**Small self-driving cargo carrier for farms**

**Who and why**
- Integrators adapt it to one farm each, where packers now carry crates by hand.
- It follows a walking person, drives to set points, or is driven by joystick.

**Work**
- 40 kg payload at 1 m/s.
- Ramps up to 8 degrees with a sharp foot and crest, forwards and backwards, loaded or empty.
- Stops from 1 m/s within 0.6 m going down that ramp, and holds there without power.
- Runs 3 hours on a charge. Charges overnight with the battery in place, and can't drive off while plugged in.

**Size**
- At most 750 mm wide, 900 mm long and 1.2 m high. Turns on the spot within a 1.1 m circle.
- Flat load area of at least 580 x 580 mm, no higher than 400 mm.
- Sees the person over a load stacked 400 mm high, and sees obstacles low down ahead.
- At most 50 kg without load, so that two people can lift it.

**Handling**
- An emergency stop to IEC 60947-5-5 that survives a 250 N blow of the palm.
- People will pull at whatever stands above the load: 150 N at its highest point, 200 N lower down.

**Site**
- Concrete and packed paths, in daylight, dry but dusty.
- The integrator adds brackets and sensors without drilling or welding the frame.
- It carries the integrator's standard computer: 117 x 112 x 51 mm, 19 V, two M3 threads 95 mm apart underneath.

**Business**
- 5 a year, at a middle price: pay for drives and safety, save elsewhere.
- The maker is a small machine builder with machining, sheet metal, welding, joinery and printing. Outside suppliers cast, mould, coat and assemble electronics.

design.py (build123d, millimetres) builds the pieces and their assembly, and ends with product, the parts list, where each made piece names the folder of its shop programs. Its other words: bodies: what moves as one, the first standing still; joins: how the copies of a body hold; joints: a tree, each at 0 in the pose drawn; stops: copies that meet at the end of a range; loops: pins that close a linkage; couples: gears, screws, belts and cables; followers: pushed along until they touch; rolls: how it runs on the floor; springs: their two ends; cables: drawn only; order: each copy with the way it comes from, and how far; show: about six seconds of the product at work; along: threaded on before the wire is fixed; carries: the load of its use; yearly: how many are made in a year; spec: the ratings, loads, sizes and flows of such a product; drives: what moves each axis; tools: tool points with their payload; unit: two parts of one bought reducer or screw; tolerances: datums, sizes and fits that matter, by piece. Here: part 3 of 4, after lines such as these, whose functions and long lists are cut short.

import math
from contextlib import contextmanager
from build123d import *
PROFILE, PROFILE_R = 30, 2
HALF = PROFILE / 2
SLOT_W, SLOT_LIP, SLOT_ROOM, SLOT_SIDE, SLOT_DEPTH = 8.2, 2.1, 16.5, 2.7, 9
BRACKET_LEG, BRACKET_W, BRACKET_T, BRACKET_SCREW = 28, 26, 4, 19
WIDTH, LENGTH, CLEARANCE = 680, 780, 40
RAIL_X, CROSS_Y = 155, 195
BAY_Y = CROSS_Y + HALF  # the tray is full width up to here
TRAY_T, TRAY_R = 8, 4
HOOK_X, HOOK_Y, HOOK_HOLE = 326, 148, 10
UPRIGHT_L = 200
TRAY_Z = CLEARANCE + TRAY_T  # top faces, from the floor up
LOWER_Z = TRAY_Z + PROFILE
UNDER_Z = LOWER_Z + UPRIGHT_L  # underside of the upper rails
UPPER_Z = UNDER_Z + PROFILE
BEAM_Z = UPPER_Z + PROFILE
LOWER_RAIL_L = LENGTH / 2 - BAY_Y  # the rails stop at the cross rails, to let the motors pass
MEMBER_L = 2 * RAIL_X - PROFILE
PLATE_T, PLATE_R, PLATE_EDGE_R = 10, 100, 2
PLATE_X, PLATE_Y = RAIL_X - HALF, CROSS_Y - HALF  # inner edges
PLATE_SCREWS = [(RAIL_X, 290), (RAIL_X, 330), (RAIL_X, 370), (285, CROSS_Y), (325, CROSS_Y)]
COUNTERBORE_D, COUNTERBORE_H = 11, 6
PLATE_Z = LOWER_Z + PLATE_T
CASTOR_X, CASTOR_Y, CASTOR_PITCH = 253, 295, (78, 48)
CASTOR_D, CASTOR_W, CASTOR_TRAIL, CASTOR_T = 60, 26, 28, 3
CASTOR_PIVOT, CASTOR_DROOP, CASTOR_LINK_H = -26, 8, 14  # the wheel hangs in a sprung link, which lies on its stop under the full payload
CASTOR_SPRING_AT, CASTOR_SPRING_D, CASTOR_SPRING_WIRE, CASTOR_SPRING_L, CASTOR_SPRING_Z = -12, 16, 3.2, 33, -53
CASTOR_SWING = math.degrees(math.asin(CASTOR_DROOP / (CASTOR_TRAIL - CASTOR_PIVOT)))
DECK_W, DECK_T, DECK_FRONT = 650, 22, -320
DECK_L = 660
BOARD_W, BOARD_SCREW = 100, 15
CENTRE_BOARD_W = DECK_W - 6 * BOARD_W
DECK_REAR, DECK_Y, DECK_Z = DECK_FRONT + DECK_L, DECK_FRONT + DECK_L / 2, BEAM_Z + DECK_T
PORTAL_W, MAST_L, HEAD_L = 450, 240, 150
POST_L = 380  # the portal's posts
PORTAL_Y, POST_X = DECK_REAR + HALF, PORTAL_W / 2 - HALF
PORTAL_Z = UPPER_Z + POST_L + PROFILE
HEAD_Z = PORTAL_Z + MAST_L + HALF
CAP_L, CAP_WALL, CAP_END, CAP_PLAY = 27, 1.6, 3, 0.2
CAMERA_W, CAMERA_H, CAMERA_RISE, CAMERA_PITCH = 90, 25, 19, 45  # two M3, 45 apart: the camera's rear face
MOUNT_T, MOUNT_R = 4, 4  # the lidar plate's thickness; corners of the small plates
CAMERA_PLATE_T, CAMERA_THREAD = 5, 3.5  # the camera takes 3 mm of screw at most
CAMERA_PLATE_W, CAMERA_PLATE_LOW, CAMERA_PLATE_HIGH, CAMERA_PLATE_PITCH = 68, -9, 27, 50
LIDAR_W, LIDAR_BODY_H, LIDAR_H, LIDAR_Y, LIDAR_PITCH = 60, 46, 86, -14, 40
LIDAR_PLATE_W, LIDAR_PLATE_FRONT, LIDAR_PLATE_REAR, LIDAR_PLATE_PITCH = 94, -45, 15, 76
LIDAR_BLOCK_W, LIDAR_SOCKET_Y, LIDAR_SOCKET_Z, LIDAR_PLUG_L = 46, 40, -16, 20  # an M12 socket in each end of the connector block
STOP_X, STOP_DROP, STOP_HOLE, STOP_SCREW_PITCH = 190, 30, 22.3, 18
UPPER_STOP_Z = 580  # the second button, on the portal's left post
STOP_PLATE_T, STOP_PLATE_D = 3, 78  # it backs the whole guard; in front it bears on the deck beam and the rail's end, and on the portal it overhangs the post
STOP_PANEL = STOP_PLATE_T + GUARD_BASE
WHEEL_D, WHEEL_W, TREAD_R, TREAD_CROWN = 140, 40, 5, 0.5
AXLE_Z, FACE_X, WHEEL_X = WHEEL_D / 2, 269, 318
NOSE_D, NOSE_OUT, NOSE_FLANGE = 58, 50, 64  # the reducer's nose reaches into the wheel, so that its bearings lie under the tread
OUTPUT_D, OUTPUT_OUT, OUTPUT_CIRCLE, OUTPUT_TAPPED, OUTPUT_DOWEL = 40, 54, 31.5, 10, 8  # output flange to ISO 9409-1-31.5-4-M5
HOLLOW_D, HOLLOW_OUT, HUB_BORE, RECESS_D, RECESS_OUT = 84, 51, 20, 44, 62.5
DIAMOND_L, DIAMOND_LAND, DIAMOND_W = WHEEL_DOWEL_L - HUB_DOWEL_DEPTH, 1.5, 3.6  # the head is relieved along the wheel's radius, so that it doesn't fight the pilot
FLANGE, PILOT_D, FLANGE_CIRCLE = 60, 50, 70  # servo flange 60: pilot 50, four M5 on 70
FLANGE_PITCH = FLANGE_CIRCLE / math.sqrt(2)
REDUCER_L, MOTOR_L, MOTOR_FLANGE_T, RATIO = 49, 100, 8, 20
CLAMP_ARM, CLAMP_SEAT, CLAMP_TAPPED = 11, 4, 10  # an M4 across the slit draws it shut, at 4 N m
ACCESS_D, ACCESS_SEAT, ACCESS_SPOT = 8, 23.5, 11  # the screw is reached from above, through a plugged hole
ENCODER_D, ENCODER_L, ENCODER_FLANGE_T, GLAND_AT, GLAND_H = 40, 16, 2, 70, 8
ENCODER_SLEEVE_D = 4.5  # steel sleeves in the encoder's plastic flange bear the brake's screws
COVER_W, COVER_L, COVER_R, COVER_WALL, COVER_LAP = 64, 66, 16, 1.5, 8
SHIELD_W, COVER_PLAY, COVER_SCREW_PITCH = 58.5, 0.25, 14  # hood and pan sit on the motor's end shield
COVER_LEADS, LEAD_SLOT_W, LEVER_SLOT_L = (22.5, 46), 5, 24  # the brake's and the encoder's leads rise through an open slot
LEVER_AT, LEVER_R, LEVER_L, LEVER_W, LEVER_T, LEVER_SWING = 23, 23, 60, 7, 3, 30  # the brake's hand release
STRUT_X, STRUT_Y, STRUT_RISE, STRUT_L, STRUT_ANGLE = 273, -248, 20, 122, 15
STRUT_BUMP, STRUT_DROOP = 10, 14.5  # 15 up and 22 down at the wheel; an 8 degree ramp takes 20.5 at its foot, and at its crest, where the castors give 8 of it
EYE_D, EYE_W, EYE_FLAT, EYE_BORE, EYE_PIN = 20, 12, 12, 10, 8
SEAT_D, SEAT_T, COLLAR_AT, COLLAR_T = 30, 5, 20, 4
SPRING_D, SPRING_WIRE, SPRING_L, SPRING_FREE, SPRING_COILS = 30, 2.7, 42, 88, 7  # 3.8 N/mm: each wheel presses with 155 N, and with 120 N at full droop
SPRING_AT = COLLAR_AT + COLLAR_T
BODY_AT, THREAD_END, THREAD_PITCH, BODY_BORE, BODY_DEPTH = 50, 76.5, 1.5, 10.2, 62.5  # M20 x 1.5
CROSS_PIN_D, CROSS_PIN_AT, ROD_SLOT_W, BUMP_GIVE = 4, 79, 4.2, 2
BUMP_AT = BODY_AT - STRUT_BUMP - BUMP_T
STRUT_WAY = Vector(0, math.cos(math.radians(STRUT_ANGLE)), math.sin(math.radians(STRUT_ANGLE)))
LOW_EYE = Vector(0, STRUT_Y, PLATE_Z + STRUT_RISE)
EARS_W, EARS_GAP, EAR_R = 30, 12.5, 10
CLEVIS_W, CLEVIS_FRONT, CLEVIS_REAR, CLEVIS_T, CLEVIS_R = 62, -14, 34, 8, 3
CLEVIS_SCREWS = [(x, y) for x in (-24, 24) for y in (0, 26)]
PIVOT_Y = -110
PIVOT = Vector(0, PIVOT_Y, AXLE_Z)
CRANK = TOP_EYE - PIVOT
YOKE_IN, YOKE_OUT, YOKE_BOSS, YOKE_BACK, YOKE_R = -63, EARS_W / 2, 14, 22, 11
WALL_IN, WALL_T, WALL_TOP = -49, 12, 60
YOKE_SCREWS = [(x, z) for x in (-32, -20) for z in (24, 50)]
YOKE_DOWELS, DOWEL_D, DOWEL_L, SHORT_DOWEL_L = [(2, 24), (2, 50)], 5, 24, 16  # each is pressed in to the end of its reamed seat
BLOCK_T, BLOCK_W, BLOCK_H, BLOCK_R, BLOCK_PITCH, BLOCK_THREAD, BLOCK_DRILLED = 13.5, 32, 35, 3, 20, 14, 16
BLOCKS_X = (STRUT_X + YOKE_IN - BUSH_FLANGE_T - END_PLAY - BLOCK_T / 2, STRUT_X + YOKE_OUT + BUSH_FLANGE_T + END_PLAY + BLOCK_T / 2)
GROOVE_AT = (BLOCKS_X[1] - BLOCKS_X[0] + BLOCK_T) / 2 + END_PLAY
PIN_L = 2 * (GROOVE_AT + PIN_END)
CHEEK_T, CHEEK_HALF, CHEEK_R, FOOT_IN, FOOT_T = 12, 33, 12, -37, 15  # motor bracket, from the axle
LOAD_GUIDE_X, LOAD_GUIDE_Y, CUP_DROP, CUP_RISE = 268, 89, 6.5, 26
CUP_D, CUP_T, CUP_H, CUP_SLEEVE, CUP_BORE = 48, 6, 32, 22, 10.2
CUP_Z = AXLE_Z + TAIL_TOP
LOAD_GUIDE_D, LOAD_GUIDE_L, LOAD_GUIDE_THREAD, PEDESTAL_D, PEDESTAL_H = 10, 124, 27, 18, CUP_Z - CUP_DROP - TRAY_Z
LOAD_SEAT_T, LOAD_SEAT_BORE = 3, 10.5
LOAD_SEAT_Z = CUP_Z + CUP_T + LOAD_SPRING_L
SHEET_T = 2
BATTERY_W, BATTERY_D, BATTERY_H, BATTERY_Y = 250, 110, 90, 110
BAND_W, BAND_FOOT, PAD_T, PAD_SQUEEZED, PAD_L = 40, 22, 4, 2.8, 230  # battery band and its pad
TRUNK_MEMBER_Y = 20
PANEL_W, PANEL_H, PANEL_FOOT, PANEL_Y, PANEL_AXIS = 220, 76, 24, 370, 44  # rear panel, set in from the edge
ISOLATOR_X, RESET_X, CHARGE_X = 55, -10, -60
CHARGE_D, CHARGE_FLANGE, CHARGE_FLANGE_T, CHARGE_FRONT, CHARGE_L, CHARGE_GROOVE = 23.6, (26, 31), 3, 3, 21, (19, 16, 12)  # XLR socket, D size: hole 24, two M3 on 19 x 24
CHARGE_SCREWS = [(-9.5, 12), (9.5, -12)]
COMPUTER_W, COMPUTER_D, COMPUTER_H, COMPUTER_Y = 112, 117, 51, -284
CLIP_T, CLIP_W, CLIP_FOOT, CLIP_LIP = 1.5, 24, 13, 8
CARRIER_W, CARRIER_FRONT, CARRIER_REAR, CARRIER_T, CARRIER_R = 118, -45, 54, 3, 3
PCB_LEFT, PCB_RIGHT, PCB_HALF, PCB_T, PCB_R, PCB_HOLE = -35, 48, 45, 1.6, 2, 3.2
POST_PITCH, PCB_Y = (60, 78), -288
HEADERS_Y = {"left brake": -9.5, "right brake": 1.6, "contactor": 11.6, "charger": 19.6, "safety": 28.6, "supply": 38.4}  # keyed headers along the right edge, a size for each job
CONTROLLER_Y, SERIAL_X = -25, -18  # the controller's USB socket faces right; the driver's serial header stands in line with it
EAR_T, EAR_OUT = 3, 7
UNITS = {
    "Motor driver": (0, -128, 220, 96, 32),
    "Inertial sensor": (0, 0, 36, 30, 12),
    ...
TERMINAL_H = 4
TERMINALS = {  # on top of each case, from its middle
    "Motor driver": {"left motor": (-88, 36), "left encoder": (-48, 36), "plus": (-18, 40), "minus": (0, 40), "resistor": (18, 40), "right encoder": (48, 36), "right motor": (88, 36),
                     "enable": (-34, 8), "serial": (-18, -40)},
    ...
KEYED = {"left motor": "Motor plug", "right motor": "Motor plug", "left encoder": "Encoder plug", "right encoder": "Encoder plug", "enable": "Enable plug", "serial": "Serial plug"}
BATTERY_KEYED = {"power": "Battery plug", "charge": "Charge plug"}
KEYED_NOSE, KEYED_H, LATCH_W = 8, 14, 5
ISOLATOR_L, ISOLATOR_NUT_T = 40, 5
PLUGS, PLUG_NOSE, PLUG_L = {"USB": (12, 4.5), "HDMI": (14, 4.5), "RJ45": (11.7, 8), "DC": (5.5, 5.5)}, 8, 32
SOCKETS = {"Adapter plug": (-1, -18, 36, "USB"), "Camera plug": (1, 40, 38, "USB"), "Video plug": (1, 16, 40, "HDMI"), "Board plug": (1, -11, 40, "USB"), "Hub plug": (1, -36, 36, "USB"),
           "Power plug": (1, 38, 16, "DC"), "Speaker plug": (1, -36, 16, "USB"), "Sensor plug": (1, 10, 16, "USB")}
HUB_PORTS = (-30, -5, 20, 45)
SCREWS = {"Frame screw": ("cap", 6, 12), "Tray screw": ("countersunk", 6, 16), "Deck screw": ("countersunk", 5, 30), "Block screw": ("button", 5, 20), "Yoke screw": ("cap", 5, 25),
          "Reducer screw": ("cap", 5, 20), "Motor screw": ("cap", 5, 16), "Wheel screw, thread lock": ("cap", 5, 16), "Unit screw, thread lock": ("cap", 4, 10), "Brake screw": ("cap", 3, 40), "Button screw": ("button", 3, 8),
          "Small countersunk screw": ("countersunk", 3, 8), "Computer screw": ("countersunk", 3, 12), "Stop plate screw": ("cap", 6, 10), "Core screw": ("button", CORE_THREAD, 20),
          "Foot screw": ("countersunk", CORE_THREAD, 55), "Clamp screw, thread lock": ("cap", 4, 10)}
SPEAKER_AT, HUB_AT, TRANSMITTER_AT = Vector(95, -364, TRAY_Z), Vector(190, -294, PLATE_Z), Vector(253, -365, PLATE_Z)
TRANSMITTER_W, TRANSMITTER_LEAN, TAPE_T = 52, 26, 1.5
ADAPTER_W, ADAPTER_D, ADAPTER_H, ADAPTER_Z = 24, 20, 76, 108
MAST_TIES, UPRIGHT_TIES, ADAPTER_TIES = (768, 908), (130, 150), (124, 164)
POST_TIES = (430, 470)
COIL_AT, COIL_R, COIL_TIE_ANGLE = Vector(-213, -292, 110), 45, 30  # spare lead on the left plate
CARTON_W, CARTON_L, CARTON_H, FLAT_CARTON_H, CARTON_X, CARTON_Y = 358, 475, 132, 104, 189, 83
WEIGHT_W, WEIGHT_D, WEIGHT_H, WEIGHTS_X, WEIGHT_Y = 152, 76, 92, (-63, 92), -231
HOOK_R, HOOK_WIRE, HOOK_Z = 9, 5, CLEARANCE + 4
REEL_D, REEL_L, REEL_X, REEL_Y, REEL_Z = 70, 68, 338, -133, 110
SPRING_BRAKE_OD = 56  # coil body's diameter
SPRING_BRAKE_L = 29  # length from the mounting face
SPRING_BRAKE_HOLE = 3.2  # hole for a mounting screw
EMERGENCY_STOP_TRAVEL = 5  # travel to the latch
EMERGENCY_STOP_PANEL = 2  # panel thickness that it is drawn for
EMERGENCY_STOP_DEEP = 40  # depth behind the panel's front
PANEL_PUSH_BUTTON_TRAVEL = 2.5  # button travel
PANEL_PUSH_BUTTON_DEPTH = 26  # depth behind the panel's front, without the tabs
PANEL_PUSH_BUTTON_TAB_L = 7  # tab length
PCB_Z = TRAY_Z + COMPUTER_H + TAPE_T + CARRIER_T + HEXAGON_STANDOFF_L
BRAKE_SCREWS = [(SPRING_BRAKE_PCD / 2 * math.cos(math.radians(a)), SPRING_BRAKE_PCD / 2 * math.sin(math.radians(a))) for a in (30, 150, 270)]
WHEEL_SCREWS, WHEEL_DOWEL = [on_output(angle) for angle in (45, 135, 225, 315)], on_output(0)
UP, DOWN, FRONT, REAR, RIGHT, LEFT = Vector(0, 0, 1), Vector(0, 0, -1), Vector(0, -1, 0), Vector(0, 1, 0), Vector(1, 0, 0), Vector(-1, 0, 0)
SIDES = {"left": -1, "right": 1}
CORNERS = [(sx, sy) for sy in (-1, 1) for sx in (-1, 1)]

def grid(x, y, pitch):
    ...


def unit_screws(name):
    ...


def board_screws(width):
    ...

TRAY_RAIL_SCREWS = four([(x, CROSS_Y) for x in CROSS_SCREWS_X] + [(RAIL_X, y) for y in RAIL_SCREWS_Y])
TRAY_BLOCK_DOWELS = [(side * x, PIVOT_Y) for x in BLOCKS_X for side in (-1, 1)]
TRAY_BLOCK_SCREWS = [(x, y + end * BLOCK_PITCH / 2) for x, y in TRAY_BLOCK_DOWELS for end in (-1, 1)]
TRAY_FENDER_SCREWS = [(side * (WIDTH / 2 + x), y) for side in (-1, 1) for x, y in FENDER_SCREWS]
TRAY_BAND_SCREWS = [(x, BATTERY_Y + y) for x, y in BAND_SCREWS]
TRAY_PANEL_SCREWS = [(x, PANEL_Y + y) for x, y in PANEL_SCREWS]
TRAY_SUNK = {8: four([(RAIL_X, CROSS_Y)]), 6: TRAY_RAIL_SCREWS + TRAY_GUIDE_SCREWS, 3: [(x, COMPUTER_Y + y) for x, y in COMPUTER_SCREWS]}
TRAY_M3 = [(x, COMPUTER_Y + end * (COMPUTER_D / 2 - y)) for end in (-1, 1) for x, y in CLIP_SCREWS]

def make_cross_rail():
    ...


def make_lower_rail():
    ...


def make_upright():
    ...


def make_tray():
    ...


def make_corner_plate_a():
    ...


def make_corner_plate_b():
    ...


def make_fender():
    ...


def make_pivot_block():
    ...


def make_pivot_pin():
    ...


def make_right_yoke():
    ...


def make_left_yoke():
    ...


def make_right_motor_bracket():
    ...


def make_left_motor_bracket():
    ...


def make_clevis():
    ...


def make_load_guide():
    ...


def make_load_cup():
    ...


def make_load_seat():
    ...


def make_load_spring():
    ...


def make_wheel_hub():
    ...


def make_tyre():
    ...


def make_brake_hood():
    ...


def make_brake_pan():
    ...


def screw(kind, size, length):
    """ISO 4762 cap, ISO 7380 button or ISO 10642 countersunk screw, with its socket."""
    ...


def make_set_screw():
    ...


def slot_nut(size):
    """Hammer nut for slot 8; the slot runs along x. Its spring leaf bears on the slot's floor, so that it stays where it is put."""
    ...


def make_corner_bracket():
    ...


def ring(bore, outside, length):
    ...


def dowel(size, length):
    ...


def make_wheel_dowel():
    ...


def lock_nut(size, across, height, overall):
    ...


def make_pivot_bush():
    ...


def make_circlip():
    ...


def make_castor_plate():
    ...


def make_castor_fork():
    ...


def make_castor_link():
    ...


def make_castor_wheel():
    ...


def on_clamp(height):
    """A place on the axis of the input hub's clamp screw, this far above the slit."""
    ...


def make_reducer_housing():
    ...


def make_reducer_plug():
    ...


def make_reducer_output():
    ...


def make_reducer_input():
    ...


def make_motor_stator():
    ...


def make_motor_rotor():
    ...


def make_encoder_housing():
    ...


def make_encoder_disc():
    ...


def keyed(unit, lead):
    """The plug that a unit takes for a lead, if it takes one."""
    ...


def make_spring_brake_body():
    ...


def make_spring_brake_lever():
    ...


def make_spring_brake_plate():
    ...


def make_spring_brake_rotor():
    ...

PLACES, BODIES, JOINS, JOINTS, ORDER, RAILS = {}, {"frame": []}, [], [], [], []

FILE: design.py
BENCH = [ORDER]  # the list of steps that is being written: the robot's own, or a sub-assembly's


def at(point, z=UP, x=None):
    return Plane(origin=point, z_dir=z, x_dir=x).location


def copy(piece, place, body="frame"):
    PLACES.setdefault(piece, []).append(place)
    name = f"{piece}-{len(PLACES[piece])}"
    BODIES.setdefault(body, []).append(name)
    return name


def step(names, way=UP, travel=60):
    BENCH[-1].append({"put": list(names), "from": list(way), "travel": travel})


def put(piece, places, way=UP, travel=60, body="frame"):
    names = [copy(piece, place, body) for place in places]
    step(names, way, travel)
    return names


def join(names, other, how):
    JOINS.extend([name, other, how] for name in names)


def joint(name, kind, on, point, axis, **more):
    JOINTS.append({"name": name, "type": kind, "on": on, "moves": name, "at": list(point), "axis": list(axis), **more})


@contextmanager
def bench(name, way=UP, travel=150):
    """What is put inside is built aside first, and then comes in as one."""
    BENCH.append([])
    yield
    ORDER.append({"group": name, "steps": BENCH.pop()})
    step(["@" + name], way, travel)


def screws(piece, points, way, body="frame", clear=2):
    """Screws whose heads bear at the points and look along way."""
    return put(piece, [at(point, way) for point in points], way, SCREWS[piece][2] + clear, body)


def rail(piece, length, middle, axis, way=UP, travel=60, fit=None):
    """A length of profile. Its slot nuts and core screws are slid in from the end, and what it carries may be screwed on, before it is fitted."""
    nuts = []
    RAILS.append((Vector(middle), axis, length, nuts))
    with bench(f"{piece.lower()} {len(PLACES.get(piece, [])) + 1} with nuts", way, travel):
        names = put(piece, [at(middle, axis, UP.cross(axis) if axis != UP else RIGHT)])
        BENCH[-1].append({"put": nuts, "from": list(axis), "travel": length})
        if fit:
            fit()
    return names[0]


def in_slot(piece, point, way, facing):
    """Adds a piece to those that are slid into the slot under a point, on the face that looks along way."""
    centre = point - way * HALF
    _, axis, _, nuts = next(r for r in RAILS if (centre - r[0]).cross(r[1]).length < 0.1 and (centre - r[0]).length < r[2] / 2)
    nuts.append(copy(piece, at(point - way * SLOT_LIP, facing, axis)))


def core_screw(point, way):
    """A screw from the slot under the point into the core of the profile that butts there."""
    in_slot("Core screw", Vector(point), way, -way)


def slot_screws(piece, points, way, grip):
    """Screws through grip millimetres into the slots under the points, each with its slot nut."""
    for point in map(Vector, points):
        in_slot(f"Slot nut M{SCREWS[piece][1]}", point, way, way)
    screws(piece, [Vector(point) + way * grip for point in points], way, clear=BRACKET_LEG - grip)


def bracket(corner, along, across, crossing=False):
    """A corner bracket with its legs along two ways; the second leg of a crossing one lies across its slot."""
    corner = Vector(corner)
    put("Corner bracket", [at(corner, across, along)], (along + across).normalized(), 20)
    slot_screws("Frame screw", [corner + along * BRACKET_SCREW], across, BRACKET_T)
    slot_screws("Frame screw", [corner + across * (HALF if crossing else BRACKET_SCREW)], along, BRACKET_T)


def plug_in(piece, unit, point, way, across):
    join(put(piece, [at(point, way, across)], way, PLUG_L), unit, "press")  # a plug is held by its contact springs or its latch


def swing(length):
    """The arm's angle at which the strut is this long."""
    reach, crank = (LOW_EYE - PIVOT).length, CRANK.length
    angle = lambda side: math.degrees(math.acos((reach**2 + crank**2 - side**2) / (2 * reach * crank)))
    return angle(STRUT_L) - angle(length)


def strut_tilt(angle):
    """How far the strut tilts when the arm has swung by this angle."""
    way = PIVOT + CRANK.rotate(Axis.X, angle) - LOW_EYE
    return math.degrees(math.atan2(way.Z, way.Y)) - STRUT_ANGLE

def drive(hand, side):
    """One swing arm with its drive unit and wheel, on its pivot."""
    out, arm, wheel, rotor = RIGHT * side, f"{hand} arm", f"{hand} wheel", f"{hand} rotor"
    axle = lambda x, y=0, z=0: at((side * (FACE_X + x), side * y, AXLE_Z + z), out, REAR * side)
    ring_of = lambda x, points: [axle(x, y, z).position for y, z in points]
    pivot = lambda x, y=0, z=0: PIVOT + Vector(side * x, y, z)
    motor_end, flange = -REDUCER_L - MOTOR_L, grid(0, 0, (FLANGE_PITCH, FLANGE_PITCH))

    join(put("Short dowel", [Pos(x, y, CLEARANCE) for x, y in TRAY_BLOCK_DOWELS if x * side > 0], UP, 20), "Tray-1", "press")
    with bench(f"{hand} drive"):
        holder, = put(f"{hand.title()} motor bracket", [Pos(side * FACE_X, 0, AXLE_Z)], body=arm)
        join(put("Dowel", [at(pivot(STRUT_X + x, YOKE_BACK + FOOT_T - DOWEL_L, z), REAR) for x, z in YOKE_DOWELS], FRONT, FOOT_T + 2, arm), holder, "press")
        with bench(f"{hand} yoke", FRONT, 15):
            fork, = put(f"{hand.title()} yoke", [Pos(pivot(STRUT_X))], body=arm)
            for x, way in ((YOKE_IN, -out), (YOKE_OUT, out)):
                join(put("Pivot bush", [at(pivot(STRUT_X + x), way)], way, 12, arm), fork, "press")
        screws("Yoke screw", [pivot(STRUT_X + x, YOKE_BACK - WALL_T, z) for x, z in YOKE_SCREWS], FRONT, arm)
        step([gearbox := copy("Reducer housing", axle(0), arm), copy("Reducer output", axle(0), wheel), hub := copy("Reducer input", axle(0), rotor)], -out, OUTPUT_OUT + 5)
        screws("Reducer screw", ring_of(CHEEK_T, flange), out, arm)
        step([copy("Motor stator", axle(-REDUCER_L), arm), shaft := copy("Motor rotor", axle(-REDUCER_L), rotor)], -out, 30)
        screws("Motor screw", ring_of(-REDUCER_L - MOTOR_FLANGE_T, flange), -out, arm)
        screws("Clamp screw, thread lock", [(axle(0) * on_clamp(CLAMP_SEAT)).position], UP, rotor, NOSE_D / 2)
        join([hub], shaft, "clamp")
        join(put("Reducer plug", [axle(0) * on_clamp(ACCESS_SEAT)], UP, 15, arm), gearbox, "press")
        brake = axle(motor_end) * Rot(180, 0, 0)
        step([coil := copy("Brake body", brake, arm), copy("Brake armature", brake, arm), copy("Brake disc", brake, rotor), lever := copy("Brake lever", brake, f"{hand} brake lever")], -out, 50)
        sleeves = [copy("Encoder sleeve", axle(motor_end - SPRING_BRAKE_L - ENCODER_FLANGE_T, y, z), arm) for y, z in BRAKE_SCREWS]
        step([copy("Encoder housing", axle(motor_end - SPRING_BRAKE_L), arm), *sleeves, disc := copy("Encoder disc", axle(motor_end - SPRING_BRAKE_L), rotor)], -out, 20)
        join([disc], shaft, "press")  # the encoder's hub has a set screw
        screws("Brake screw", ring_of(motor_end - SPRING_BRAKE_L - ENCODER_FLANGE_T, BRAKE_SCREWS), -out, arm)
        for piece, way in (("Brake hood", UP), ("Brake pan", DOWN)):
            put(piece, [axle(motor_end + COVER_LAP)], way, LEVER_R + LEVER_L + 10, arm)
            screws("Button screw", ring_of(motor_end + COVER_LAP / 2, [(end * COVER_SCREW_PITCH / 2, way.Z * COVER_W / 2) for end in (-1, 1)]), way, arm)
        with bench(f"{hand} wheel", out, 45):
            centre, = put("Wheel hub", [axle(0)], body=wheel)
            join(put("Tyre", [axle(WHEEL_X - FACE_X)], out, body=wheel), centre, "overmould")
            join(put("Wheel dowel", [axle(OUTPUT_OUT - DIAMOND_L, *WHEEL_DOWEL)], -out, WHEEL_W, wheel), centre, "press")  # the anvil stands in the hub's recess
        screws("Wheel screw, thread lock", ring_of(RECESS_OUT, WHEEL_SCREWS), out, wheel)
        middle = sum(BLOCKS_X) / 2
        put("Pivot pin", [at(pivot(middle), out)], out, PIN_L + 5)
        for x, way in zip(BLOCKS_X, (-out, out)):  # the blocks go onto the pin first, so that they are screwed down in line
            put("Pivot block", [Pos(side * x, PIVOT_Y, TRAY_Z)], way, 20)
            put("Circlip", [at(pivot(middle) + way * GROOVE_AT, way, REAR)], way, 8)
    screws("Block screw", [(x, y, CLEARANCE) for x, y in TRAY_BLOCK_SCREWS if x * side > 0], DOWN)
    put("Set screw", [at(pivot(x, -BLOCK_W / 2), FRONT) for x in BLOCKS_X], FRONT, 12)

    guide, cup = lambda z: Vector(side * LOAD_GUIDE_X, LOAD_GUIDE_Y, z), f"{hand} load cup"
    put("Load guide", [Pos(guide(TRAY_Z))])
    screws("Tray screw", [guide(CLEARANCE)], DOWN)
    put("Load cup", [Pos(guide(CUP_Z))], travel=LOAD_GUIDE_L, body=cup)
    put("Load spring", [Pos(guide(CUP_Z + CUP_T))], travel=LOAD_GUIDE_L)
    put("Load seat", [at(guide(LOAD_SEAT_Z + LOAD_SEAT_T), DOWN)], travel=30)
    put("Load nut", [Pos(guide(LOAD_SEAT_Z + LOAD_SEAT_T))], travel=30)
    put("Fender", [at((side * WIDTH / 2, 0, TRAY_Z), UP, out)], travel=120)
    screws("Unit screw, thread lock", [(x, y, TRAY_Z + SHEET_T) for x, y in TRAY_FENDER_SCREWS if x * side > 0], UP)

    joint(arm, "hinge", "frame", pivot(STRUT_X), RIGHT, range=ARM_RANGE, holds_by="load")  # the ground holds it against the spring; it droops into a hollow
    joint(wheel, "hinge", arm, (side * WHEEL_X, 0, AXLE_Z), RIGHT)
    joint(rotor, "hinge", arm, axle(-REDUCER_L - MOTOR_L / 2).position, RIGHT)
    joint(f"{hand} brake lever", "hinge", arm, axle(motor_end - LEVER_AT, 0, LEVER_R).position, LEFT, range=[0, LEVER_SWING], holds_by=[coil, lever])
    joint(cup, "slide", "frame", guide(CUP_Z), UP, range=[-CUP_DROP, CUP_RISE])


def castor_seat(sx, sy):
    """Where a castor's spring stands on its link."""
    return Vector(sx * CASTOR_X, sy * CASTOR_Y - CASTOR_SPRING_AT, LOWER_Z + CASTOR_SPRING_Z)


def corner(number, sx, sy):
    """A corner plate with its castor, and at the front the strut's clevis."""
    swivel, link, wheel = f"castor swivel {number}", f"castor link {number}", f"castor wheel {number}"
    top = Vector(sx * CASTOR_X, sy * CASTOR_Y, LOWER_Z)
    axle = Vector(top.X, top.Y - CASTOR_TRAIL, CASTOR_D / 2)
    with bench(f"corner {number}"):
        put("Corner plate A" if sx == sy else "Corner plate B", [at((0, 0, LOWER_Z), UP, RIGHT * sy)])
        step([copy("Castor plate", Pos(top)), copy("Castor fork", at(top, UP, FRONT), swivel), copy("Castor link", at(top, UP, FRONT), link), copy("Castor spring", Pos(castor_seat(sx, sy)), swivel),
              copy("Castor wheel", at(axle, RIGHT), wheel)], DOWN, 20)
        screws("Frame screw", [(x, y, LOWER_Z - CASTOR_T) for x, y in grid(top.X, top.Y, CASTOR_PITCH)], DOWN)
        if sy < 0:
            put("Clevis", [Pos(sx * STRUT_X, STRUT_Y, PLATE_Z)])
            screws("Motor screw", [(sx * STRUT_X + x, STRUT_Y + y, PLATE_Z + CLEVIS_T) for x, y in CLEVIS_SCREWS], UP)
    slot_screws("Frame screw", [(sx * x, sy * y, LOWER_Z) for x, y in PLATE_SCREWS], UP, PLATE_T - COUNTERBORE_H)
    joint(swivel, "hinge", "frame", top, UP)
    joint(link, "hinge", swivel, (top.X, top.Y - CASTOR_PIVOT, CASTOR_D / 2), RIGHT, range=[0, CASTOR_SWING], holds_by="load")  # it swings down as the frame rises
    joint(wheel, "hinge", link, axle, RIGHT)


def strut(hand, side):
    out, rod, body = RIGHT * side, f"{hand} strut rod", f"{hand} strut"
    along = lambda s: LOW_EYE + out * STRUT_X + STRUT_WAY * s
    place = lambda s: at(along(s), STRUT_WAY, RIGHT)
    with bench(f"{hand} strut", STRUT_WAY.cross(LEFT), 40):
        with bench(f"{hand} strut body"):
            tube, = put("Strut body", [place(STRUT_L)], body=body)
            join(put("Eye bush", [at(along(STRUT_L) + LEFT * EYE_W / 2, RIGHT)], RIGHT, 15, body), tube, "press")
            join(put("Guide bush", [place(BODY_AT)], -STRUT_WAY, 20, body), tube, "press")
            for s in (SEAT_T, 0):
                put("Spring seat", [place(SPRING_AT + SPRING_L + s)], -STRUT_WAY, 30, body)
        put("Spring", [place(SPRING_AT)], -STRUT_WAY, 30, rod)
        with bench(f"{hand} strut rod", -STRUT_WAY, 80):
            bar, = put("Strut rod", [place(0)], body=rod)
            join(put("Eye bush", [at(along(0) + LEFT * EYE_W / 2, RIGHT)], RIGHT, 15, rod), bar, "press")
            join(put("Bump ring", [place(BUMP_AT)], STRUT_WAY, 65, rod), bar, "glue")
        join(put("Cross pin", [at(along(CROSS_PIN_AT) + RIGHT * EYE_D / 2, RIGHT, STRUT_WAY.cross(RIGHT))], RIGHT, 25, body), tube, "press")
    for s, holder in ((0, "frame"), (STRUT_L, f"{hand} arm")):
        put("Shoulder screw", [at(along(s) - out * EARS_W / 2, out)], out, 45, holder)
        put("Lock nut", [at(along(s) - out * EARS_W / 2, -out)], -out, 13, holder)
    joint(rod, "hinge", "frame", along(0), RIGHT, range=STRUT_RANGE)
    joint(body, "slide", rod, along(BODY_AT), STRUT_WAY, range=[-STRUT_BUMP, STRUT_DROOP])


def lower_frame():
    put("Tray", [Pos(0, 0, CLEARANCE)])
    for hand, side in SIDES.items():
        drive(hand, side)
    for end in (-1, 1):
        rail("Cross rail", WIDTH, (0, end * CROSS_Y, TRAY_Z + HALF), RIGHT)
    for sx, sy in CORNERS:
        rail("Lower rail", LOWER_RAIL_L, (sx * RAIL_X, sy * (BAY_Y + LOWER_RAIL_L / 2), TRAY_Z + HALF), REAR)
    slot_screws("Tray screw", [(x, y, TRAY_Z) for x, y in TRAY_RAIL_SCREWS], DOWN, TRAY_T)
    for sx, sy in CORNERS:
        rail("Upright", UPRIGHT_L, (sx * RAIL_X, sy * CROSS_Y, LOWER_Z + UPRIGHT_L / 2), UP)
        screws("Foot screw", [(sx * RAIL_X, sy * CROSS_Y, CLEARANCE)], DOWN)
        bracket((sx * RAIL_X, sy * BAY_Y, LOWER_Z), REAR * sy, UP)
    for number, (sx, sy) in enumerate(CORNERS, 1):
        corner(number, sx, sy)
    for hand, side in SIDES.items():
        strut(hand, side)


def on_unit(unit, lead):
    """Where a lead's terminal or socket lies on top of a unit."""
    x, y, _, _, height = (0, BATTERY_Y, 0, 0, SHEET_T + BATTERY_H) if unit == "Battery" else UNITS[unit]
    return Vector(x, y, TRAY_Z + height) + TERMINALS[unit][lead]


def electrics():
    for name, (x, y, *_) in UNITS.items():
        put(name, [Pos(x, y, TRAY_Z)])
        screws("Unit screw, thread lock", [(*point, TRAY_Z + EAR_T) for point in unit_screws(name)], UP)
    for lead, piece in KEYED.items():
        plug_in(piece, "Motor driver-1", on_unit("Motor driver", lead), UP, RIGHT)

    put("Battery cradle", [Pos(0, BATTERY_Y, TRAY_Z)])
    put("Battery", [Pos(0, BATTERY_Y, TRAY_Z + SHEET_T)], travel=100)
    with bench("battery band"):
        band, = put("Battery band", [Pos(0, BATTERY_Y, TRAY_Z + SHEET_T)])
        join(put("Battery pad", [Pos(0, BATTERY_Y, TRAY_Z + SHEET_T + BATTERY_H + PAD_SQUEEZED - PAD_T)], DOWN), band, "glue")
    screws("Unit screw, thread lock", [(x, y, TRAY_Z + 2 * SHEET_T) for x, y in TRAY_BAND_SCREWS], UP)
    for lead, piece in BATTERY_KEYED.items():
        plug_in(piece, "Battery-1", on_unit("Battery", lead), UP, RIGHT)

    panel = lambda x, y=0: at((x, PANEL_Y + y, TRAY_Z + PANEL_AXIS), REAR, RIGHT)
    with bench("rear panel"):
        put("Rear panel", [Pos(0, PANEL_Y, TRAY_Z)])
        step([copy("Isolator body", panel(ISOLATOR_X)), copy("Isolator knob", panel(ISOLATOR_X), "isolator")], REAR, 50)
        put("Isolator nut", [panel(ISOLATOR_X, -SHEET_T - ISOLATOR_NUT_T)], FRONT, ISOLATOR_L + 10)
        step([copy("Reset switch", panel(RESET_X)), copy("Reset button", panel(RESET_X), "reset button")], REAR, 40)
        put("Reset nut", [panel(RESET_X)], FRONT, 40)
        inlet, = put("Charging socket", [panel(CHARGE_X, -SHEET_T)], FRONT, 20)
        screws("Button screw", [(panel(CHARGE_X) * Pos(x, y)).position for x, y in CHARGE_SCREWS], REAR)
        join(put("Socket cap", [panel(CHARGE_X, CHARGE_FRONT - SHEET_T)], REAR, 10), inlet, "press")
    screws("Unit screw, thread lock", [(x, y, TRAY_Z + SHEET_T) for x, y in TRAY_PANEL_SCREWS], UP)
    joint("isolator", "hinge", "frame", panel(ISOLATOR_X).position, REAR, range=[0, 90], holds_by=["Isolator body-1", "Isolator knob-1"])
    joint("reset button", "slide", "frame", panel(RESET_X).position, FRONT, range=[0, PANEL_PUSH_BUTTON_TRAVEL])

    computer, = put("Computer", [Pos(0, COMPUTER_Y, TRAY_Z)])
    screws("Computer screw", [(x, y, CLEARANCE) for x, y in TRAY_SUNK[3]], DOWN)
    put("Computer clip", [at((0, COMPUTER_Y + end * COMPUTER_D / 2, TRAY_Z), UP, LEFT * end) for end in (-1, 1)])
    screws("Button screw", [(x, y, TRAY_Z + CLIP_T) for x, y in TRAY_M3], UP)
    posts, lid = grid(0, PCB_Y, POST_PITCH), TRAY_Z + COMPUTER_H + TAPE_T
    tapes = put("Mounting tape", [Pos(0, PCB_Y + end * 20, lid - TAPE_T) for end in (-1, 1)])
    join(tapes, computer, "glue")
    with bench("board carrier", UP, 30):
        join(tapes, *put("Board carrier", [Pos(0, PCB_Y, lid)]), "glue")
        put("Standoff", [Pos(x, y, lid + CARRIER_T) for x, y in posts])
        screws("Small countersunk screw", [(x, y, lid) for x, y in posts], DOWN)
    put("Interface board", [Pos(0, PCB_Y, PCB_Z)], travel=20)
    screws("Button screw", [(x, y, PCB_Z + PCB_T) for x, y in posts], UP)
    for piece, (side, y, z, _) in sorted(SOCKETS.items(), key=lambda item: item[1][2]):  # the lower row first
        plug_in(piece, computer, (side * COMPUTER_W / 2, COMPUTER_Y + y, TRAY_Z + z), RIGHT * side, REAR)

    tape, = put("Mounting tape", [Pos(SPEAKER_AT + FRONT * 4)])
    join(["Tray-1", *put("Speaker", [Pos(SPEAKER_AT + UP * TAPE_T)])], tape, "glue")
    with bench("hub", UP, 60):
        hub, = put("USB hub", [Pos(HUB_AT)])
        for piece, y in (("Joystick receiver", HUB_PORTS[2]), ("Transmitter plug", HUB_PORTS[3])):
            plug_in(piece, hub, HUB_AT + Vector(11, y, 10), RIGHT, REAR)
    transmitter, = put("Video transmitter", [Pos(TRANSMITTER_AT)])
    join([hub, transmitter], "Corner plate B-1", "glue")
    plug_in("Video plug", transmitter, VIDEO_SOCKET, RIGHT, LEAN)

    adapter, = put("Network adapter", [Pos(ADAPTER_AT)], FRONT, 15)
    plug_in("Network plug", adapter, ADAPTER_AT + UP * ADAPTER_H, UP, RIGHT)
    for z in ADAPTER_TIES:
        tie_on("Adapter tie", at((-RAIL_X, -CROSS_Y, z), UP, LEFT), "Upright-1", adapter)
    for z in UPRIGHT_TIES:
        tie_on("Cable tie", Pos(RAIL_X, -CROSS_Y, z), "Upright-2")
    coil_tie = copy("Coil tie", Pos(COIL_AT.X, COIL_AT.Y, PLATE_Z) * Rot(Z=COIL_TIE_ANGLE) * at((COIL_R - 3, 0, 11.2), FRONT, RIGHT))
    ORDER.append({"put": [coil_tie], "in_place": "tied"})
    join([coil_tie], "Corner plate A-1", "rests")


def tie_on(piece, place, *held):
    name = copy(piece, place)
    ORDER.append({"put": [name], "in_place": "tied"})
    join(held, name, "tie")


def lidar():
    y = DECK_FRONT + HALF
    with bench("lidar", DOWN, 20):
        put("Lidar plate", [Pos(0, y, UNDER_Z - MOUNT_T)])
        top = Vector(0, y + LIDAR_Y, UNDER_Z - MOUNT_T)
        step([copy("Lidar body", Pos(top)), copy("Lidar window", Pos(top + DOWN * LIDAR_BODY_H))], DOWN, 20)
        for way in (LEFT, RIGHT):
            put("M12 plug", [at(LIDAR_PLUGS + way * LIDAR_BLOCK_W / 2, way)], way, 12)
        screws("Small countersunk screw", [(side * LIDAR_PITCH / 2, y, UNDER_Z) for side in (-1, 1)], UP)
    slot_screws("Frame screw", [(side * LIDAR_PLATE_PITCH / 2, y, UNDER_Z) for side in (-1, 1)], DOWN, MOUNT_T)


def stop_button(name, point, way, x):
    """A stop button that looks along way; its plate's screws lie along x."""
    stop = lambda out: at(point + way * out, way, x)
    with bench(name, way, 70):  # its ring is tightened on the bench; the plate's screws pass through the guard
        put("Stop plate", [stop(0)], way, 20)
        put("Stop guard", [stop(STOP_PLATE_T)], way, 20)
        step([copy("Stop button body", stop(STOP_PANEL)), copy("Stop button head", stop(STOP_PANEL), name)], way, 90)
        put("Stop button nut", [stop(EMERGENCY_STOP_PANEL)], -way, 45)
        put("M12 plug", [at(stop(STOP_PANEL - EMERGENCY_STOP_DEEP).position, -way)], -way, 12)
    slot_screws("Stop plate screw", [(stop(0) * Pos(side * STOP_SCREW_PITCH / 2, STOP_DROP)).position for side in (-1, 1)], way, STOP_PLATE_T)
    joint(name, "slide", "frame", stop(STOP_PANEL).position, -way, range=[0, EMERGENCY_STOP_TRAVEL])


def upper_frame():
    level, front = UNDER_Z + HALF, DECK_FRONT + HALF
    for side in (-1, 1):
        rail("Upper rail", DECK_L, (side * RAIL_X, DECK_Y, level), REAR)
    rail("Cross member", MEMBER_L, (0, front, level), RIGHT, FRONT, 110, lidar)
    members = {y: rail("Cross member", MEMBER_L, (0, y, level), RIGHT) for y in (-CROSS_Y, TRUNK_MEMBER_Y, CROSS_Y)}
    for sx, sy in CORNERS:
        bracket((sx * RAIL_X, sy * PLATE_Y, UNDER_Z), FRONT * sy, DOWN)
        bracket((sx * PLATE_X, sy * CROSS_Y, UNDER_Z), LEFT * sx, DOWN)
    for y in (front, TRUNK_MEMBER_Y):
        for side in (-1, 1):
            bracket((side * PLATE_X, y + HALF, level), LEFT * side, REAR)
    for y in (TRUNK_MEMBER_Y, CROSS_Y):
        join(put("Cable wrap", [at((0, y, UNDER_Z), DOWN, RIGHT)], DOWN, 20), members[y], "glue")  # its ends hook onto self-adhesive pads

    for end in (-1, 1):
        y = DECK_Y + end * (DECK_L / 2 - HALF)
        rail("Deck beam", DECK_W, (0, y, UPPER_Z + HALF), RIGHT)
        for side in (-1, 1):
            bracket((side * RAIL_X, y - end * HALF, UPPER_Z), FRONT * end, UP, crossing=True)

    stop_button("stop button", STOP_AT, FRONT, RIGHT)


def portal():
    rail("Portal sill", PORTAL_W, (0, PORTAL_Y, UNDER_Z + HALF), RIGHT, REAR)
    for side in (-1, 1):
        core_screw((side * RAIL_X, DECK_REAR, UNDER_Z + HALF), FRONT)
        core_screw((side * POST_X, PORTAL_Y, UPPER_Z), UP)
        bracket((side * (RAIL_X + HALF), DECK_REAR, UNDER_Z + HALF), RIGHT * side, FRONT)
        rail("Portal post", POST_L, (side * POST_X, PORTAL_Y, UPPER_Z + POST_L / 2), UP)
        bracket((side * (PORTAL_W / 2 - PROFILE), PORTAL_Y, UPPER_Z), LEFT * side, UP)
        bracket((side * PORTAL_W / 2, DECK_REAR, UPPER_Z + HALF), RIGHT * side, REAR, crossing=True)
    rail("Portal bar", PORTAL_W, (0, PORTAL_Y, PORTAL_Z - HALF), RIGHT)
    for x, z, way in ((-POST_X, PORTAL_Z - PROFILE, DOWN), (POST_X, PORTAL_Z - PROFILE, DOWN), (0, PORTAL_Z, UP)):
        core_screw((x, PORTAL_Y, z), way)
    mast = rail("Mast", MAST_L, (0, PORTAL_Y, PORTAL_Z + MAST_L / 2), UP)
    head = rail("Head bar", HEAD_L, (0, PORTAL_Y, HEAD_Z), RIGHT)
    for side in (-1, 1):
        bracket((side * (PORTAL_W / 2 - PROFILE), PORTAL_Y, PORTAL_Z - PROFILE), LEFT * side, DOWN)
        bracket((side * HALF, PORTAL_Y, PORTAL_Z), RIGHT * side, UP)
        bracket((side * HALF, PORTAL_Y, HEAD_Z - HALF), RIGHT * side, DOWN)
        join(put("End cap", [at((side * (HEAD_L / 2 + CAP_END), PORTAL_Y, HEAD_Z), LEFT * side, REAR)], RIGHT * side, CAP_L), head, "glue")
    with bench("camera", FRONT, 30):
        put("Camera plate", [at((0, DECK_REAR, HEAD_Z), FRONT, RIGHT)])
        step([copy("Camera case", at(CAMERA_AT, FRONT, RIGHT)), copy("Camera window", at(CAMERA_AT + FRONT * CAMERA_H, FRONT, RIGHT))], FRONT, 20)
        screws("Button screw", [CAMERA_AT + Vector(side * CAMERA_PITCH / 2, CAMERA_PLATE_T, 0) for side in (-1, 1)], REAR)
    slot_screws("Frame screw", [(side * CAMERA_PLATE_PITCH / 2, DECK_REAR, HEAD_Z) for side in (-1, 1)], FRONT, CAMERA_PLATE_T)
    for z in MAST_TIES:
        tie_on("Cable tie", Pos(0, PORTAL_Y, z), mast)
    stop_button("upper stop button", UPPER_STOP_AT, LEFT, DOWN)
    for z in POST_TIES:
        tie_on("Cable tie", Pos(-POST_X, PORTAL_Y, z) * Rot(Z=180), "Portal post-1")


def deck():
    boards = [("Centre board", CENTRE_BOARD_W, 0)] + [("Deck board", BOARD_W, side * (CENTRE_BOARD_W / 2 + (k + 0.5) * BOARD_W)) for side in (-1, 1) for k in range(3)]
    for piece, width, middle in boards:
        put(piece, [Pos(middle, DECK_Y, DECK_Z)], travel=30)
        slot_screws("Deck screw", [(middle + x, DECK_Y + y, BEAM_Z) for x, y in board_screws(width)], UP, DECK_T)


def test_load():
    for side, board in ((-1, "Deck board-2"), (1, "Deck board-5")):
        below = board
        for piece, z in (("Flat carton", 0), ("Carton", FLAT_CARTON_H), ("Carton", FLAT_CARTON_H + CARTON_H)):
            name, = put(piece, [Pos(side * CARTON_X, CARTON_Y, DECK_Z + z)], travel=30)
            join([name], below, "rests")
            below = name
    for x, board in zip(WEIGHTS_X, ("Deck board-1", "Deck board-4")):
        join(put("Test weight", [Pos(x, WEIGHT_Y, DECK_Z)], travel=30), board, "rests")
    hook_at = lambda sx, sy: at((sx * HOOK_X, sy * HOOK_Y, HOOK_Z), UP, RIGHT * sx)
    reel = [copy("Strap reel", Pos(REEL_X, REEL_Y, REEL_Z)), copy("Reel button", at((REEL_X + REEL_D / 2, REEL_Y + 20, REEL_Z + 8), RIGHT))]
    for side, names in ((-1, [copy("Front hook", hook_at(-1, -1))]), (1, reel), *[(side, [copy("Rear hook", hook_at(side, 1))]) for side in (-1, 1)]):
        ORDER.append({"put": names, "path": [[0, 0, -14], [side * 100, 0, 0]]})
        join(names[:1], "Tray-1", "linked")
    for piece in ("Front strap", "Rear strap"):
        ORDER.append({"put": [copy(piece, Pos())], "in_place": "tied"})


ARM_RANGE = [swing(STRUT_L + STRUT_DROOP), swing(STRUT_L - STRUT_BUMP)]
STRUT_RANGE = [limit(strut_tilt(angle) for angle in (*ARM_RANGE, 0)) for limit in (min, max)]
STOP_AT = Vector(STOP_X, DECK_FRONT, UPPER_Z + HALF - STOP_DROP)
STOP_SOCKET = STOP_AT + REAR * (EMERGENCY_STOP_DEEP - STOP_PANEL)
UPPER_STOP_AT = Vector(-PORTAL_W / 2, PORTAL_Y + STOP_DROP, UPPER_STOP_Z)  # behind the post, clear of the load
UPPER_STOP_SOCKET = UPPER_STOP_AT + RIGHT * (EMERGENCY_STOP_DEEP - STOP_PANEL)
LIDAR_PLUGS = Vector(0, DECK_FRONT + HALF + LIDAR_Y + LIDAR_SOCKET_Y, UNDER_Z - MOUNT_T + LIDAR_SOCKET_Z)
CAMERA_AT = Vector(0, DECK_REAR - CAMERA_PLATE_T, HEAD_Z + CAMERA_RISE)
ADAPTER_AT = Vector(ADAPTER_W / 2 - PLATE_X, ADAPTER_D / 2 - BAY_Y, ADAPTER_Z)
LEAN = Vector(0, math.sin(math.radians(TRANSMITTER_LEAN)), math.cos(math.radians(TRANSMITTER_LEAN)))
VIDEO_SOCKET = TRANSMITTER_AT + RIGHT * TRANSMITTER_W / 2 + LEAN * 26 + LEAN.cross(RIGHT) * 7

lower_frame()
electrics()
upper_frame()
portal()
deck()
test_load()
for group in ORDER:  # a profile that takes no nuts has no second step
    if "steps" in group:
        group["steps"] = [s for s in group["steps"] if s["put"]]


# ---------------------------------------------------------------- harness

CABLES = []
TRUNK_Z, TRUNK_FRONT, TRUNK_REAR = UNDER_Z - 3, TRUNK_MEMBER_Y - 70, CROSS_Y + 75  # the leads between the bays lie side by side under the cross members
BLACK, RED, WHITE, GREY = "black rubber", "red rubber", "white rubber", "grey rubber"


def cable(d, finish, *corners, moving=("frame", 0)):
    """A cable through corners, each rounded as widely as it can be. The first few may ride on a moving body."""
    corners = [Vector(corner) for corner in corners]
    runs = [b - a for a, b in zip(corners, corners[1:])]
    turns = [0] + [math.tan(math.radians(a.get_angle(b)) / 2) for a, b in zip(runs, runs[1:])] + [0]
    through = []
    for k, corner in enumerate(corners):
        beside = [(runs[j], turns[j] + turns[j + 1]) for j in (k - 1, k) if 0 <= j < len(runs)]
        radius = min([12 * d] + [run.length / turn for run, turn in beside if turn])
        for (run, _), side in zip(beside, (-1, 1)):
            point = corner + run.normalized() * side * radius * turns[k]
            if not through or (point - Vector(through[-1][1])).length > 1:
                through.append([moving[0] if k < moving[1] else "frame", list(point), list(run.normalized())])
    CABLES.append({"d": d, "finish": finish, "through": through})


def rise(point, z):
    x, y, _ = point
    return [point, (x, y, z)]


def terminal(unit, name, z):
    """A terminal, and the corner above it at the height z."""
    return rise(on_unit(unit, name) + UP * (KEYED_H if keyed(unit, name) else TERMINAL_H), z)


def socket(name, x):
    """The end of a plug in the computer, and the corner beside it at x."""
    side, y, z, _ = SOCKETS[name]
    return [(side * (COMPUTER_W / 2 + PLUG_L), COMPUTER_Y + y, TRAY_Z + z), (x, COMPUTER_Y + y, TRAY_Z + z)]


def board_terminal(name, x):
    return [(PCB_RIGHT - 0.5, PCB_Y + HEADERS_Y[name], BOARD_LEADS_Z), (x, PCB_Y + HEADERS_Y[name], BOARD_LEADS_Z)]


def behind_panel(x, depth, y):
    return [(x, PANEL_Y - depth, TRAY_Z + PANEL_AXIS), (x, y, TRAY_Z + PANEL_AXIS)]


def trunk(x):
    return [(x, TRUNK_REAR, TRUNK_Z), (x, TRUNK_FRONT, TRUNK_Z)]


def back(corners):
    return corners[::-1]


def coil(x, y, z, radius, pitch, quarters):
    """Spare cable, wound anticlockwise from its rear left."""
    return [(x + sx * (radius - k / 2), y + sy * (radius - k / 2), z + k * pitch / 4) for k in range(quarters) for sx, sy in [((-1, 1), (-1, -1), (1, -1), (1, 1))[k % 4]]]


BOARD_LEADS_Z = PCB_Z + PCB_T + 3.5
LIDAR_LEADS_X = LIDAR_BLOCK_W / 2 + LIDAR_PLUG_L
MAST_LEAD = Vector(-HALF - 2.6, PORTAL_Y - 9, 0)
POST_LEAD = Vector(HALF + 2.6 - POST_X, PORTAL_Y + 9, 0)

# Power
pole = lambda side: [Vector(point) + RIGHT * 5 * side for point in terminal("Battery", "power", 182 - 6 * side)]
cable(5, RED, *pole(1), *back(terminal("Main fuse", "in", 176)))
cable(5, BLACK, *pole(-1), *back(terminal("Fuse block", "minus", 188)))
cable(5, RED, *terminal("Main fuse", "out", 140), (ISOLATOR_X + 4, 300, 140), *back(behind_panel(ISOLATOR_X + 4, ISOLATOR_L, 300)))
cable(5, RED, *terminal("Fuse block", "plus", 128), (ISOLATOR_X - 4, 312, 132), *back(behind_panel(ISOLATOR_X - 4, ISOLATOR_L, 312)))
cable(5, RED, *terminal("Fuse block", "contactor", 124), *back(terminal("Contactor", "in", 124)))
cable(5, RED, *terminal("Contactor", "out", 150), *trunk(-14), *back(terminal("Motor driver", "plus", 170)))
cable(5, BLACK, *terminal("Fuse block", "driver minus", 150), *trunk(0), *back(terminal("Motor driver", "minus", 170)))
cable(4, WHITE, *terminal("Braking resistor", "leads", 146), (186, -40, 146), (150, -66, 172), *back(terminal("Motor driver", "resistor", 172)))
cable(4, BLACK, *terminal("Battery", "charge", 196), (-130, 250, 196), (-130, 328, 150), (CHARGE_X - 24, 328, 104), *back(behind_panel(CHARGE_X - 3, SHEET_T + CHARGE_L, 328)))

cable(4, BLACK, *terminal("Fuse block", "computer", 102), *back(terminal("Computer converter", "in", 102)))
cable(3, BLACK, *terminal("Fuse block", "control", 100), *back(terminal("Control converter", "in", 100)))
cable(4, BLACK, *terminal("Computer converter", "out", 170), *trunk(42), (44, -110, 128), (120, -190, 100), (120, -COMPUTER_D / 2 - 162, 84), *back(socket("Power plug", 120)))
cable(3, GREY, *terminal("Control converter", "lidar", 200), *trunk(28), (28, -110, 150), (132, -178, 126), (132, -206, 126), (132, -206, 240), LIDAR_PLUGS + RIGHT * 90, LIDAR_PLUGS + RIGHT * LIDAR_LEADS_X)
cable(4, BLACK, *terminal("Control converter", "board", 200), *trunk(14), (12, -120, 138), (64, -200, BOARD_LEADS_Z), *back(board_terminal("supply", 64)))
cable(3, BLACK, *terminal("Control converter", "relay", 186), *back(terminal("Safety relay", "supply", 186)))

# Stop chain
cable(4, GREY, *terminal("Safety relay", "stop", 226), (64, 290, 250), *trunk(64), (STOP_X, -110, 252), (STOP_X, -170, STOP_AT.Z), STOP_SOCKET + REAR * LIDAR_PLUG_L)
cable(4, GREY, *terminal("Safety relay", "upper stop", 225), (-140, UPPER_STOP_AT.Y, 225), (-140, UPPER_STOP_AT.Y, 330), POST_LEAD + UP * (POST_TIES[0] - 40), POST_LEAD + UP * (POST_TIES[1] + 30),
      (-130, UPPER_STOP_AT.Y, UPPER_STOP_Z), UPPER_STOP_SOCKET + RIGHT * LIDAR_PLUG_L)
cable(3, BLACK, *behind_panel(RESET_X, PANEL_PUSH_BUTTON_DEPTH + PANEL_PUSH_BUTTON_TAB_L, 325), (RESET_X, 325, 198), *back(terminal("Safety relay", "reset", 198)))
cable(3, BLACK, *terminal("Contactor", "mirror", 186), *back(terminal("Safety relay", "mirror", 186)))
cable(3, BLACK, *terminal("Safety relay", "enable", 210), *trunk(-44), *back(terminal("Motor driver", "enable", 170)))
cable(3, BLACK, *terminal("Safety relay", "run", 210), *trunk(-34), (2, -130, 150), (72, -208, 132), *back(board_terminal("safety", 72)))
cable(3, BLACK, *behind_panel(CHARGE_X + 3, SHEET_T + CHARGE_L, 332), (CHARGE_X + 3, 332, 215), *trunk(-24), (-8, -130, 160), (80, -212, 138), *back(board_terminal("charger", 80)))
cable(3, BLACK, *terminal("Contactor", "coil", 170), *trunk(-54), (-22, -140, 176), (88, -216, 144), *back(board_terminal("contactor", 88)))

# Drives: each lead arches from the arm to the frame, with slack for the springs' travel
for hand, side in SIDES.items():
    mouth = FACE_X - REDUCER_L - MOTOR_L + COVER_LAP
    encoder, on_arm = side * (mouth - COVER_LEADS[1]), (f"{hand} arm", 2)
    cable(7, BLACK, *rise((side * (FACE_X - REDUCER_L - GLAND_AT), 0, AXLE_Z + FLANGE / 2 + GLAND_H), 142), *back(terminal("Motor driver", f"{hand} motor", 142)), moving=on_arm)
    cable(4, GREY, *rise((encoder, 0, AXLE_Z + ENCODER_D / 2), 103), (encoder, 0, 130), *back(terminal("Motor driver", f"{hand} encoder", 130)), moving=on_arm)
    way = [(108, -60, 156), (96, -200, 148)] if side > 0 else [(-108, -60, 160), (-90, -150, 158), (104, -222, 160)]
    cable(3.5, RED, *rise((side * (mouth - COVER_LEADS[0]), 0, AXLE_Z + SPRING_BRAKE_OD / 2 - 3), 156), *way, *back(board_terminal(f"{hand} brake", way[-1][0])), moving=on_arm)

# Data
cable(3, BLACK, *terminal("Motor driver", "serial", 152), *back(rise((SERIAL_X, PCB_Y + CONTROLLER_Y, PCB_Z + PCB_T + 7), 152)))
cable(3.5, BLACK, (PCB_RIGHT - 0.5, PCB_Y + CONTROLLER_Y, BOARD_LEADS_Z + 1), (122, PCB_Y + CONTROLLER_Y, BOARD_LEADS_Z + 1), *back(socket("Board plug", 122)))
cable(3, BLACK, *terminal("Inertial sensor", "usb", 104), (46, -70, 104), (60, -150, 90), (130, -200, 90), (130, -240, 70), *back(socket("Sensor plug", 130)))
cable(3, BLACK, SPEAKER_AT + Vector(20, 16, 34), SPEAKER_AT + Vector(20, 44, 34), (128, -290, 80), (128, -290, 54), (128, -320, 54), *back(socket("Speaker plug", 110)))
cable(4, BLACK, *socket("Hub plug", 116), (150, -262, 132), HUB_AT + Vector(0, 90, 46), HUB_AT + Vector(0, 90, 10), HUB_AT + Vector(0, 59, 10))
cable(7, BLACK, *socket("Video plug", 118), (180, -282, 118), (235, -232, 136), (297, -210, 134), (346, -226, 124), (370, -280, 114), VIDEO_SOCKET + RIGHT * 72, VIDEO_SOCKET + RIGHT * PLUG_L)
cable(3, WHITE, HUB_AT + Vector(11 + PLUG_L, HUB_PORTS[3], 10), HUB_AT + Vector(60, HUB_PORTS[3], 12), (246, -262, 132), (214, -290, 128), (190, -262, 136), (218, -240, 146), (240, -270, 142), (214, -300, 122),
      (224, -356, 110), (200, -366, 118), (186, -298, 132), (200, -246, 152), (252, -251, 150), (326, -252, 142), (348, -290, 134), VIDEO_SOCKET + LEAN * 22 + RIGHT * 44, VIDEO_SOCKET + LEAN * 22)
cable(4, WHITE, LIDAR_PLUGS + LEFT * LIDAR_LEADS_X, LIDAR_PLUGS + LEFT * 60, (-54, -284, 192), (-28, -256, 196), (-50, -225, 262), *back(rise(ADAPTER_AT + UP * (ADAPTER_H + PLUG_L), 262)))
cable(4, BLACK, *rise(ADAPTER_AT + DOWN * 8, 83), (-124, -262, 86), (-170, -250, 114), *coil(*COIL_AT, COIL_R, -4.6, 14), (-190, -338, 92), (-145, -301, 94), *back(socket("Adapter plug", -112)))
cable(4, BLACK, CAMERA_AT + Vector(-CAMERA_W / 2 + 9, -12, -CAMERA_H / 2 + 1), CAMERA_AT + Vector(-CAMERA_W / 2 - 22, -20, -44), MAST_LEAD + Vector(-4, -14, MAST_TIES[1] + 28), MAST_LEAD + UP * (MAST_TIES[1] + 8),
      MAST_LEAD + UP * MAST_TIES[1], MAST_LEAD + UP * (MAST_TIES[0] - 3), MAST_LEAD + UP * (MAST_TIES[0] - 9), (-19, PORTAL_Y - 20, PORTAL_Z + 26), (-19, PORTAL_Y - 20, PORTAL_Z - 50),
      (-19, PORTAL_Y + 20, PORTAL_Z - 130), (-19, PORTAL_Y + 20, UNDER_Z - 30), (53, 300, UNDER_Z - 30), *trunk(53), (56, -100, 138), (108, -196, 112), *back(socket("Camera plug", 108)))


def copies(piece, shape):
    return [place * shape for place in PLACES[piece]]


if __name__ == "__main__":
    assembly = Compound(children=[
        *copies("Tray", make_tray()),  # Tray
        *copies("Pivot block", make_pivot_block()),  # Pivot block
        *copies("Block screw", screw(*SCREWS["Block screw"])),  # Block screw
        *copies("Left motor bracket", make_left_motor_bracket()),  # Left motor bracket
        *copies("Dowel", dowel(DOWEL_D, DOWEL_L)),  # Dowel
        *copies("Short dowel", dowel(DOWEL_D, SHORT_DOWEL_L)),  # Short dowel
        *copies("Left yoke", make_left_yoke()),  # Left yoke
        *copies("Pivot bush", make_pivot_bush()),  # Pivot bush
        *copies("Yoke screw", screw(*SCREWS["Yoke screw"])),  # Yoke screw
        *copies("Reducer housing", make_reducer_housing()),  # Reducer housing
        *copies("Reducer output", make_reducer_output()),  # Reducer output
        *copies("Reducer input", make_reducer_input()),  # Reducer input
        *copies("Reducer screw", screw(*SCREWS["Reducer screw"])),  # Reducer screw
        *copies("Motor stator", make_motor_stator()),  # Motor stator
        *copies("Motor rotor", make_motor_rotor()),  # Motor rotor
        *copies("Motor screw", screw(*SCREWS["Motor screw"])),  # Motor screw
        *copies("Clamp screw, thread lock", screw(*SCREWS["Clamp screw, thread lock"])),  # Clamp screw, thread lock
        *copies("Reducer plug", make_reducer_plug()),  # Reducer plug
        *copies("Brake body", make_spring_brake_body()),  # Brake body
        *copies("Brake armature", make_spring_brake_plate()),  # Brake armature
        *copies("Brake disc", make_spring_brake_rotor()),  # Brake disc
        *copies("Brake lever", make_spring_brake_lever()),  # Brake lever
        *copies("Encoder housing", make_encoder_housing()),  # Encoder housing
        *copies("Encoder sleeve", ring(SPRING_BRAKE_HOLE, ENCODER_SLEEVE_D, ENCODER_FLANGE_T)),  # Encoder sleeve
        *copies("Encoder disc", make_encoder_disc()),  # Encoder disc
        *copies("Brake screw", screw(*SCREWS["Brake screw"])),  # Brake screw
        *copies("Brake hood", make_brake_hood()),  # Brake hood
        *copies("Brake pan", make_brake_pan()),  # Brake pan
        *copies("Button screw", screw(*SCREWS["Button screw"])),  # Button screw
        *copies("Wheel hub", make_wheel_hub()),  # Wheel hub
        *copies("Tyre", make_tyre()),  # Tyre
        *copies("Wheel dowel", make_wheel_dowel()),  # Wheel dowel
        *copies("Wheel screw, thread lock", screw(*SCREWS["Wheel screw, thread lock"])),  # Wheel screw, thread lock
        *copies("Pivot pin", make_pivot_pin()),  # Pivot pin
        *copies("Circlip", make_circlip()),  # Circlip
        *copies("Set screw", make_set_screw()),  # Set screw
        *copies("Load guide", make_load_guide()),  # Load guide
        *copies("Load cup", make_load_cup()),  # Load cup
        *copies("Load spring", make_load_spring()),  # Load spring
        *copies("Load seat", make_load_seat()),  # Load seat
        *copies("Load nut", lock_nut(10, 16, 8.4, 11.4)),  # Load nut
        *copies("Fender", make_fender()),  # Fender
        *copies("Unit screw, thread lock", screw(*SCREWS["Unit screw, thread lock"])),  # Unit screw, thread lock
        *copies("Right motor bracket", make_right_motor_bracket()),  # Right motor bracket
        *copies("Right yoke", make_right_yoke()),  # Right yoke
        *copies("Cross rail", make_cross_rail()),  # Cross rail
        *copies("Lower rail", make_lower_rail()),  # Lower rail
        *copies("Slot nut M6", slot_nut(6)),  # Slot nut M6
        *copies("Tray screw", screw(*SCREWS["Tray screw"])),  # Tray screw
        *copies("Upright", make_upright()),  # Upright
        *copies("Foot screw", screw(*SCREWS["Foot screw"])),  # Foot screw
        *copies("Corner bracket", make_corner_bracket()),  # Corner bracket
        *copies("Frame screw", screw(*SCREWS["Frame screw"])),  # Frame screw
        *copies("Corner plate A", make_corner_plate_a()),  # Corner plate A
        *copies("Castor plate", make_castor_plate()),  # Castor plate
        *copies("Castor fork", make_castor_fork()),  # Castor fork
        *copies("Castor link", make_castor_link()),  # Castor link
        *copies("Castor spring", ring(CASTOR_SPRING_D - 2 * CASTOR_SPRING_WIRE, CASTOR_SPRING_D, CASTOR_SPRING_L)),  # Castor spring
        *copies("Castor wheel", make_castor_wheel()),  # Castor wheel
        *copies("Clevis", make_clevis()),  # Clevis
        *copies("Corner plate B", make_corner_plate_b()),  # Corner plate B
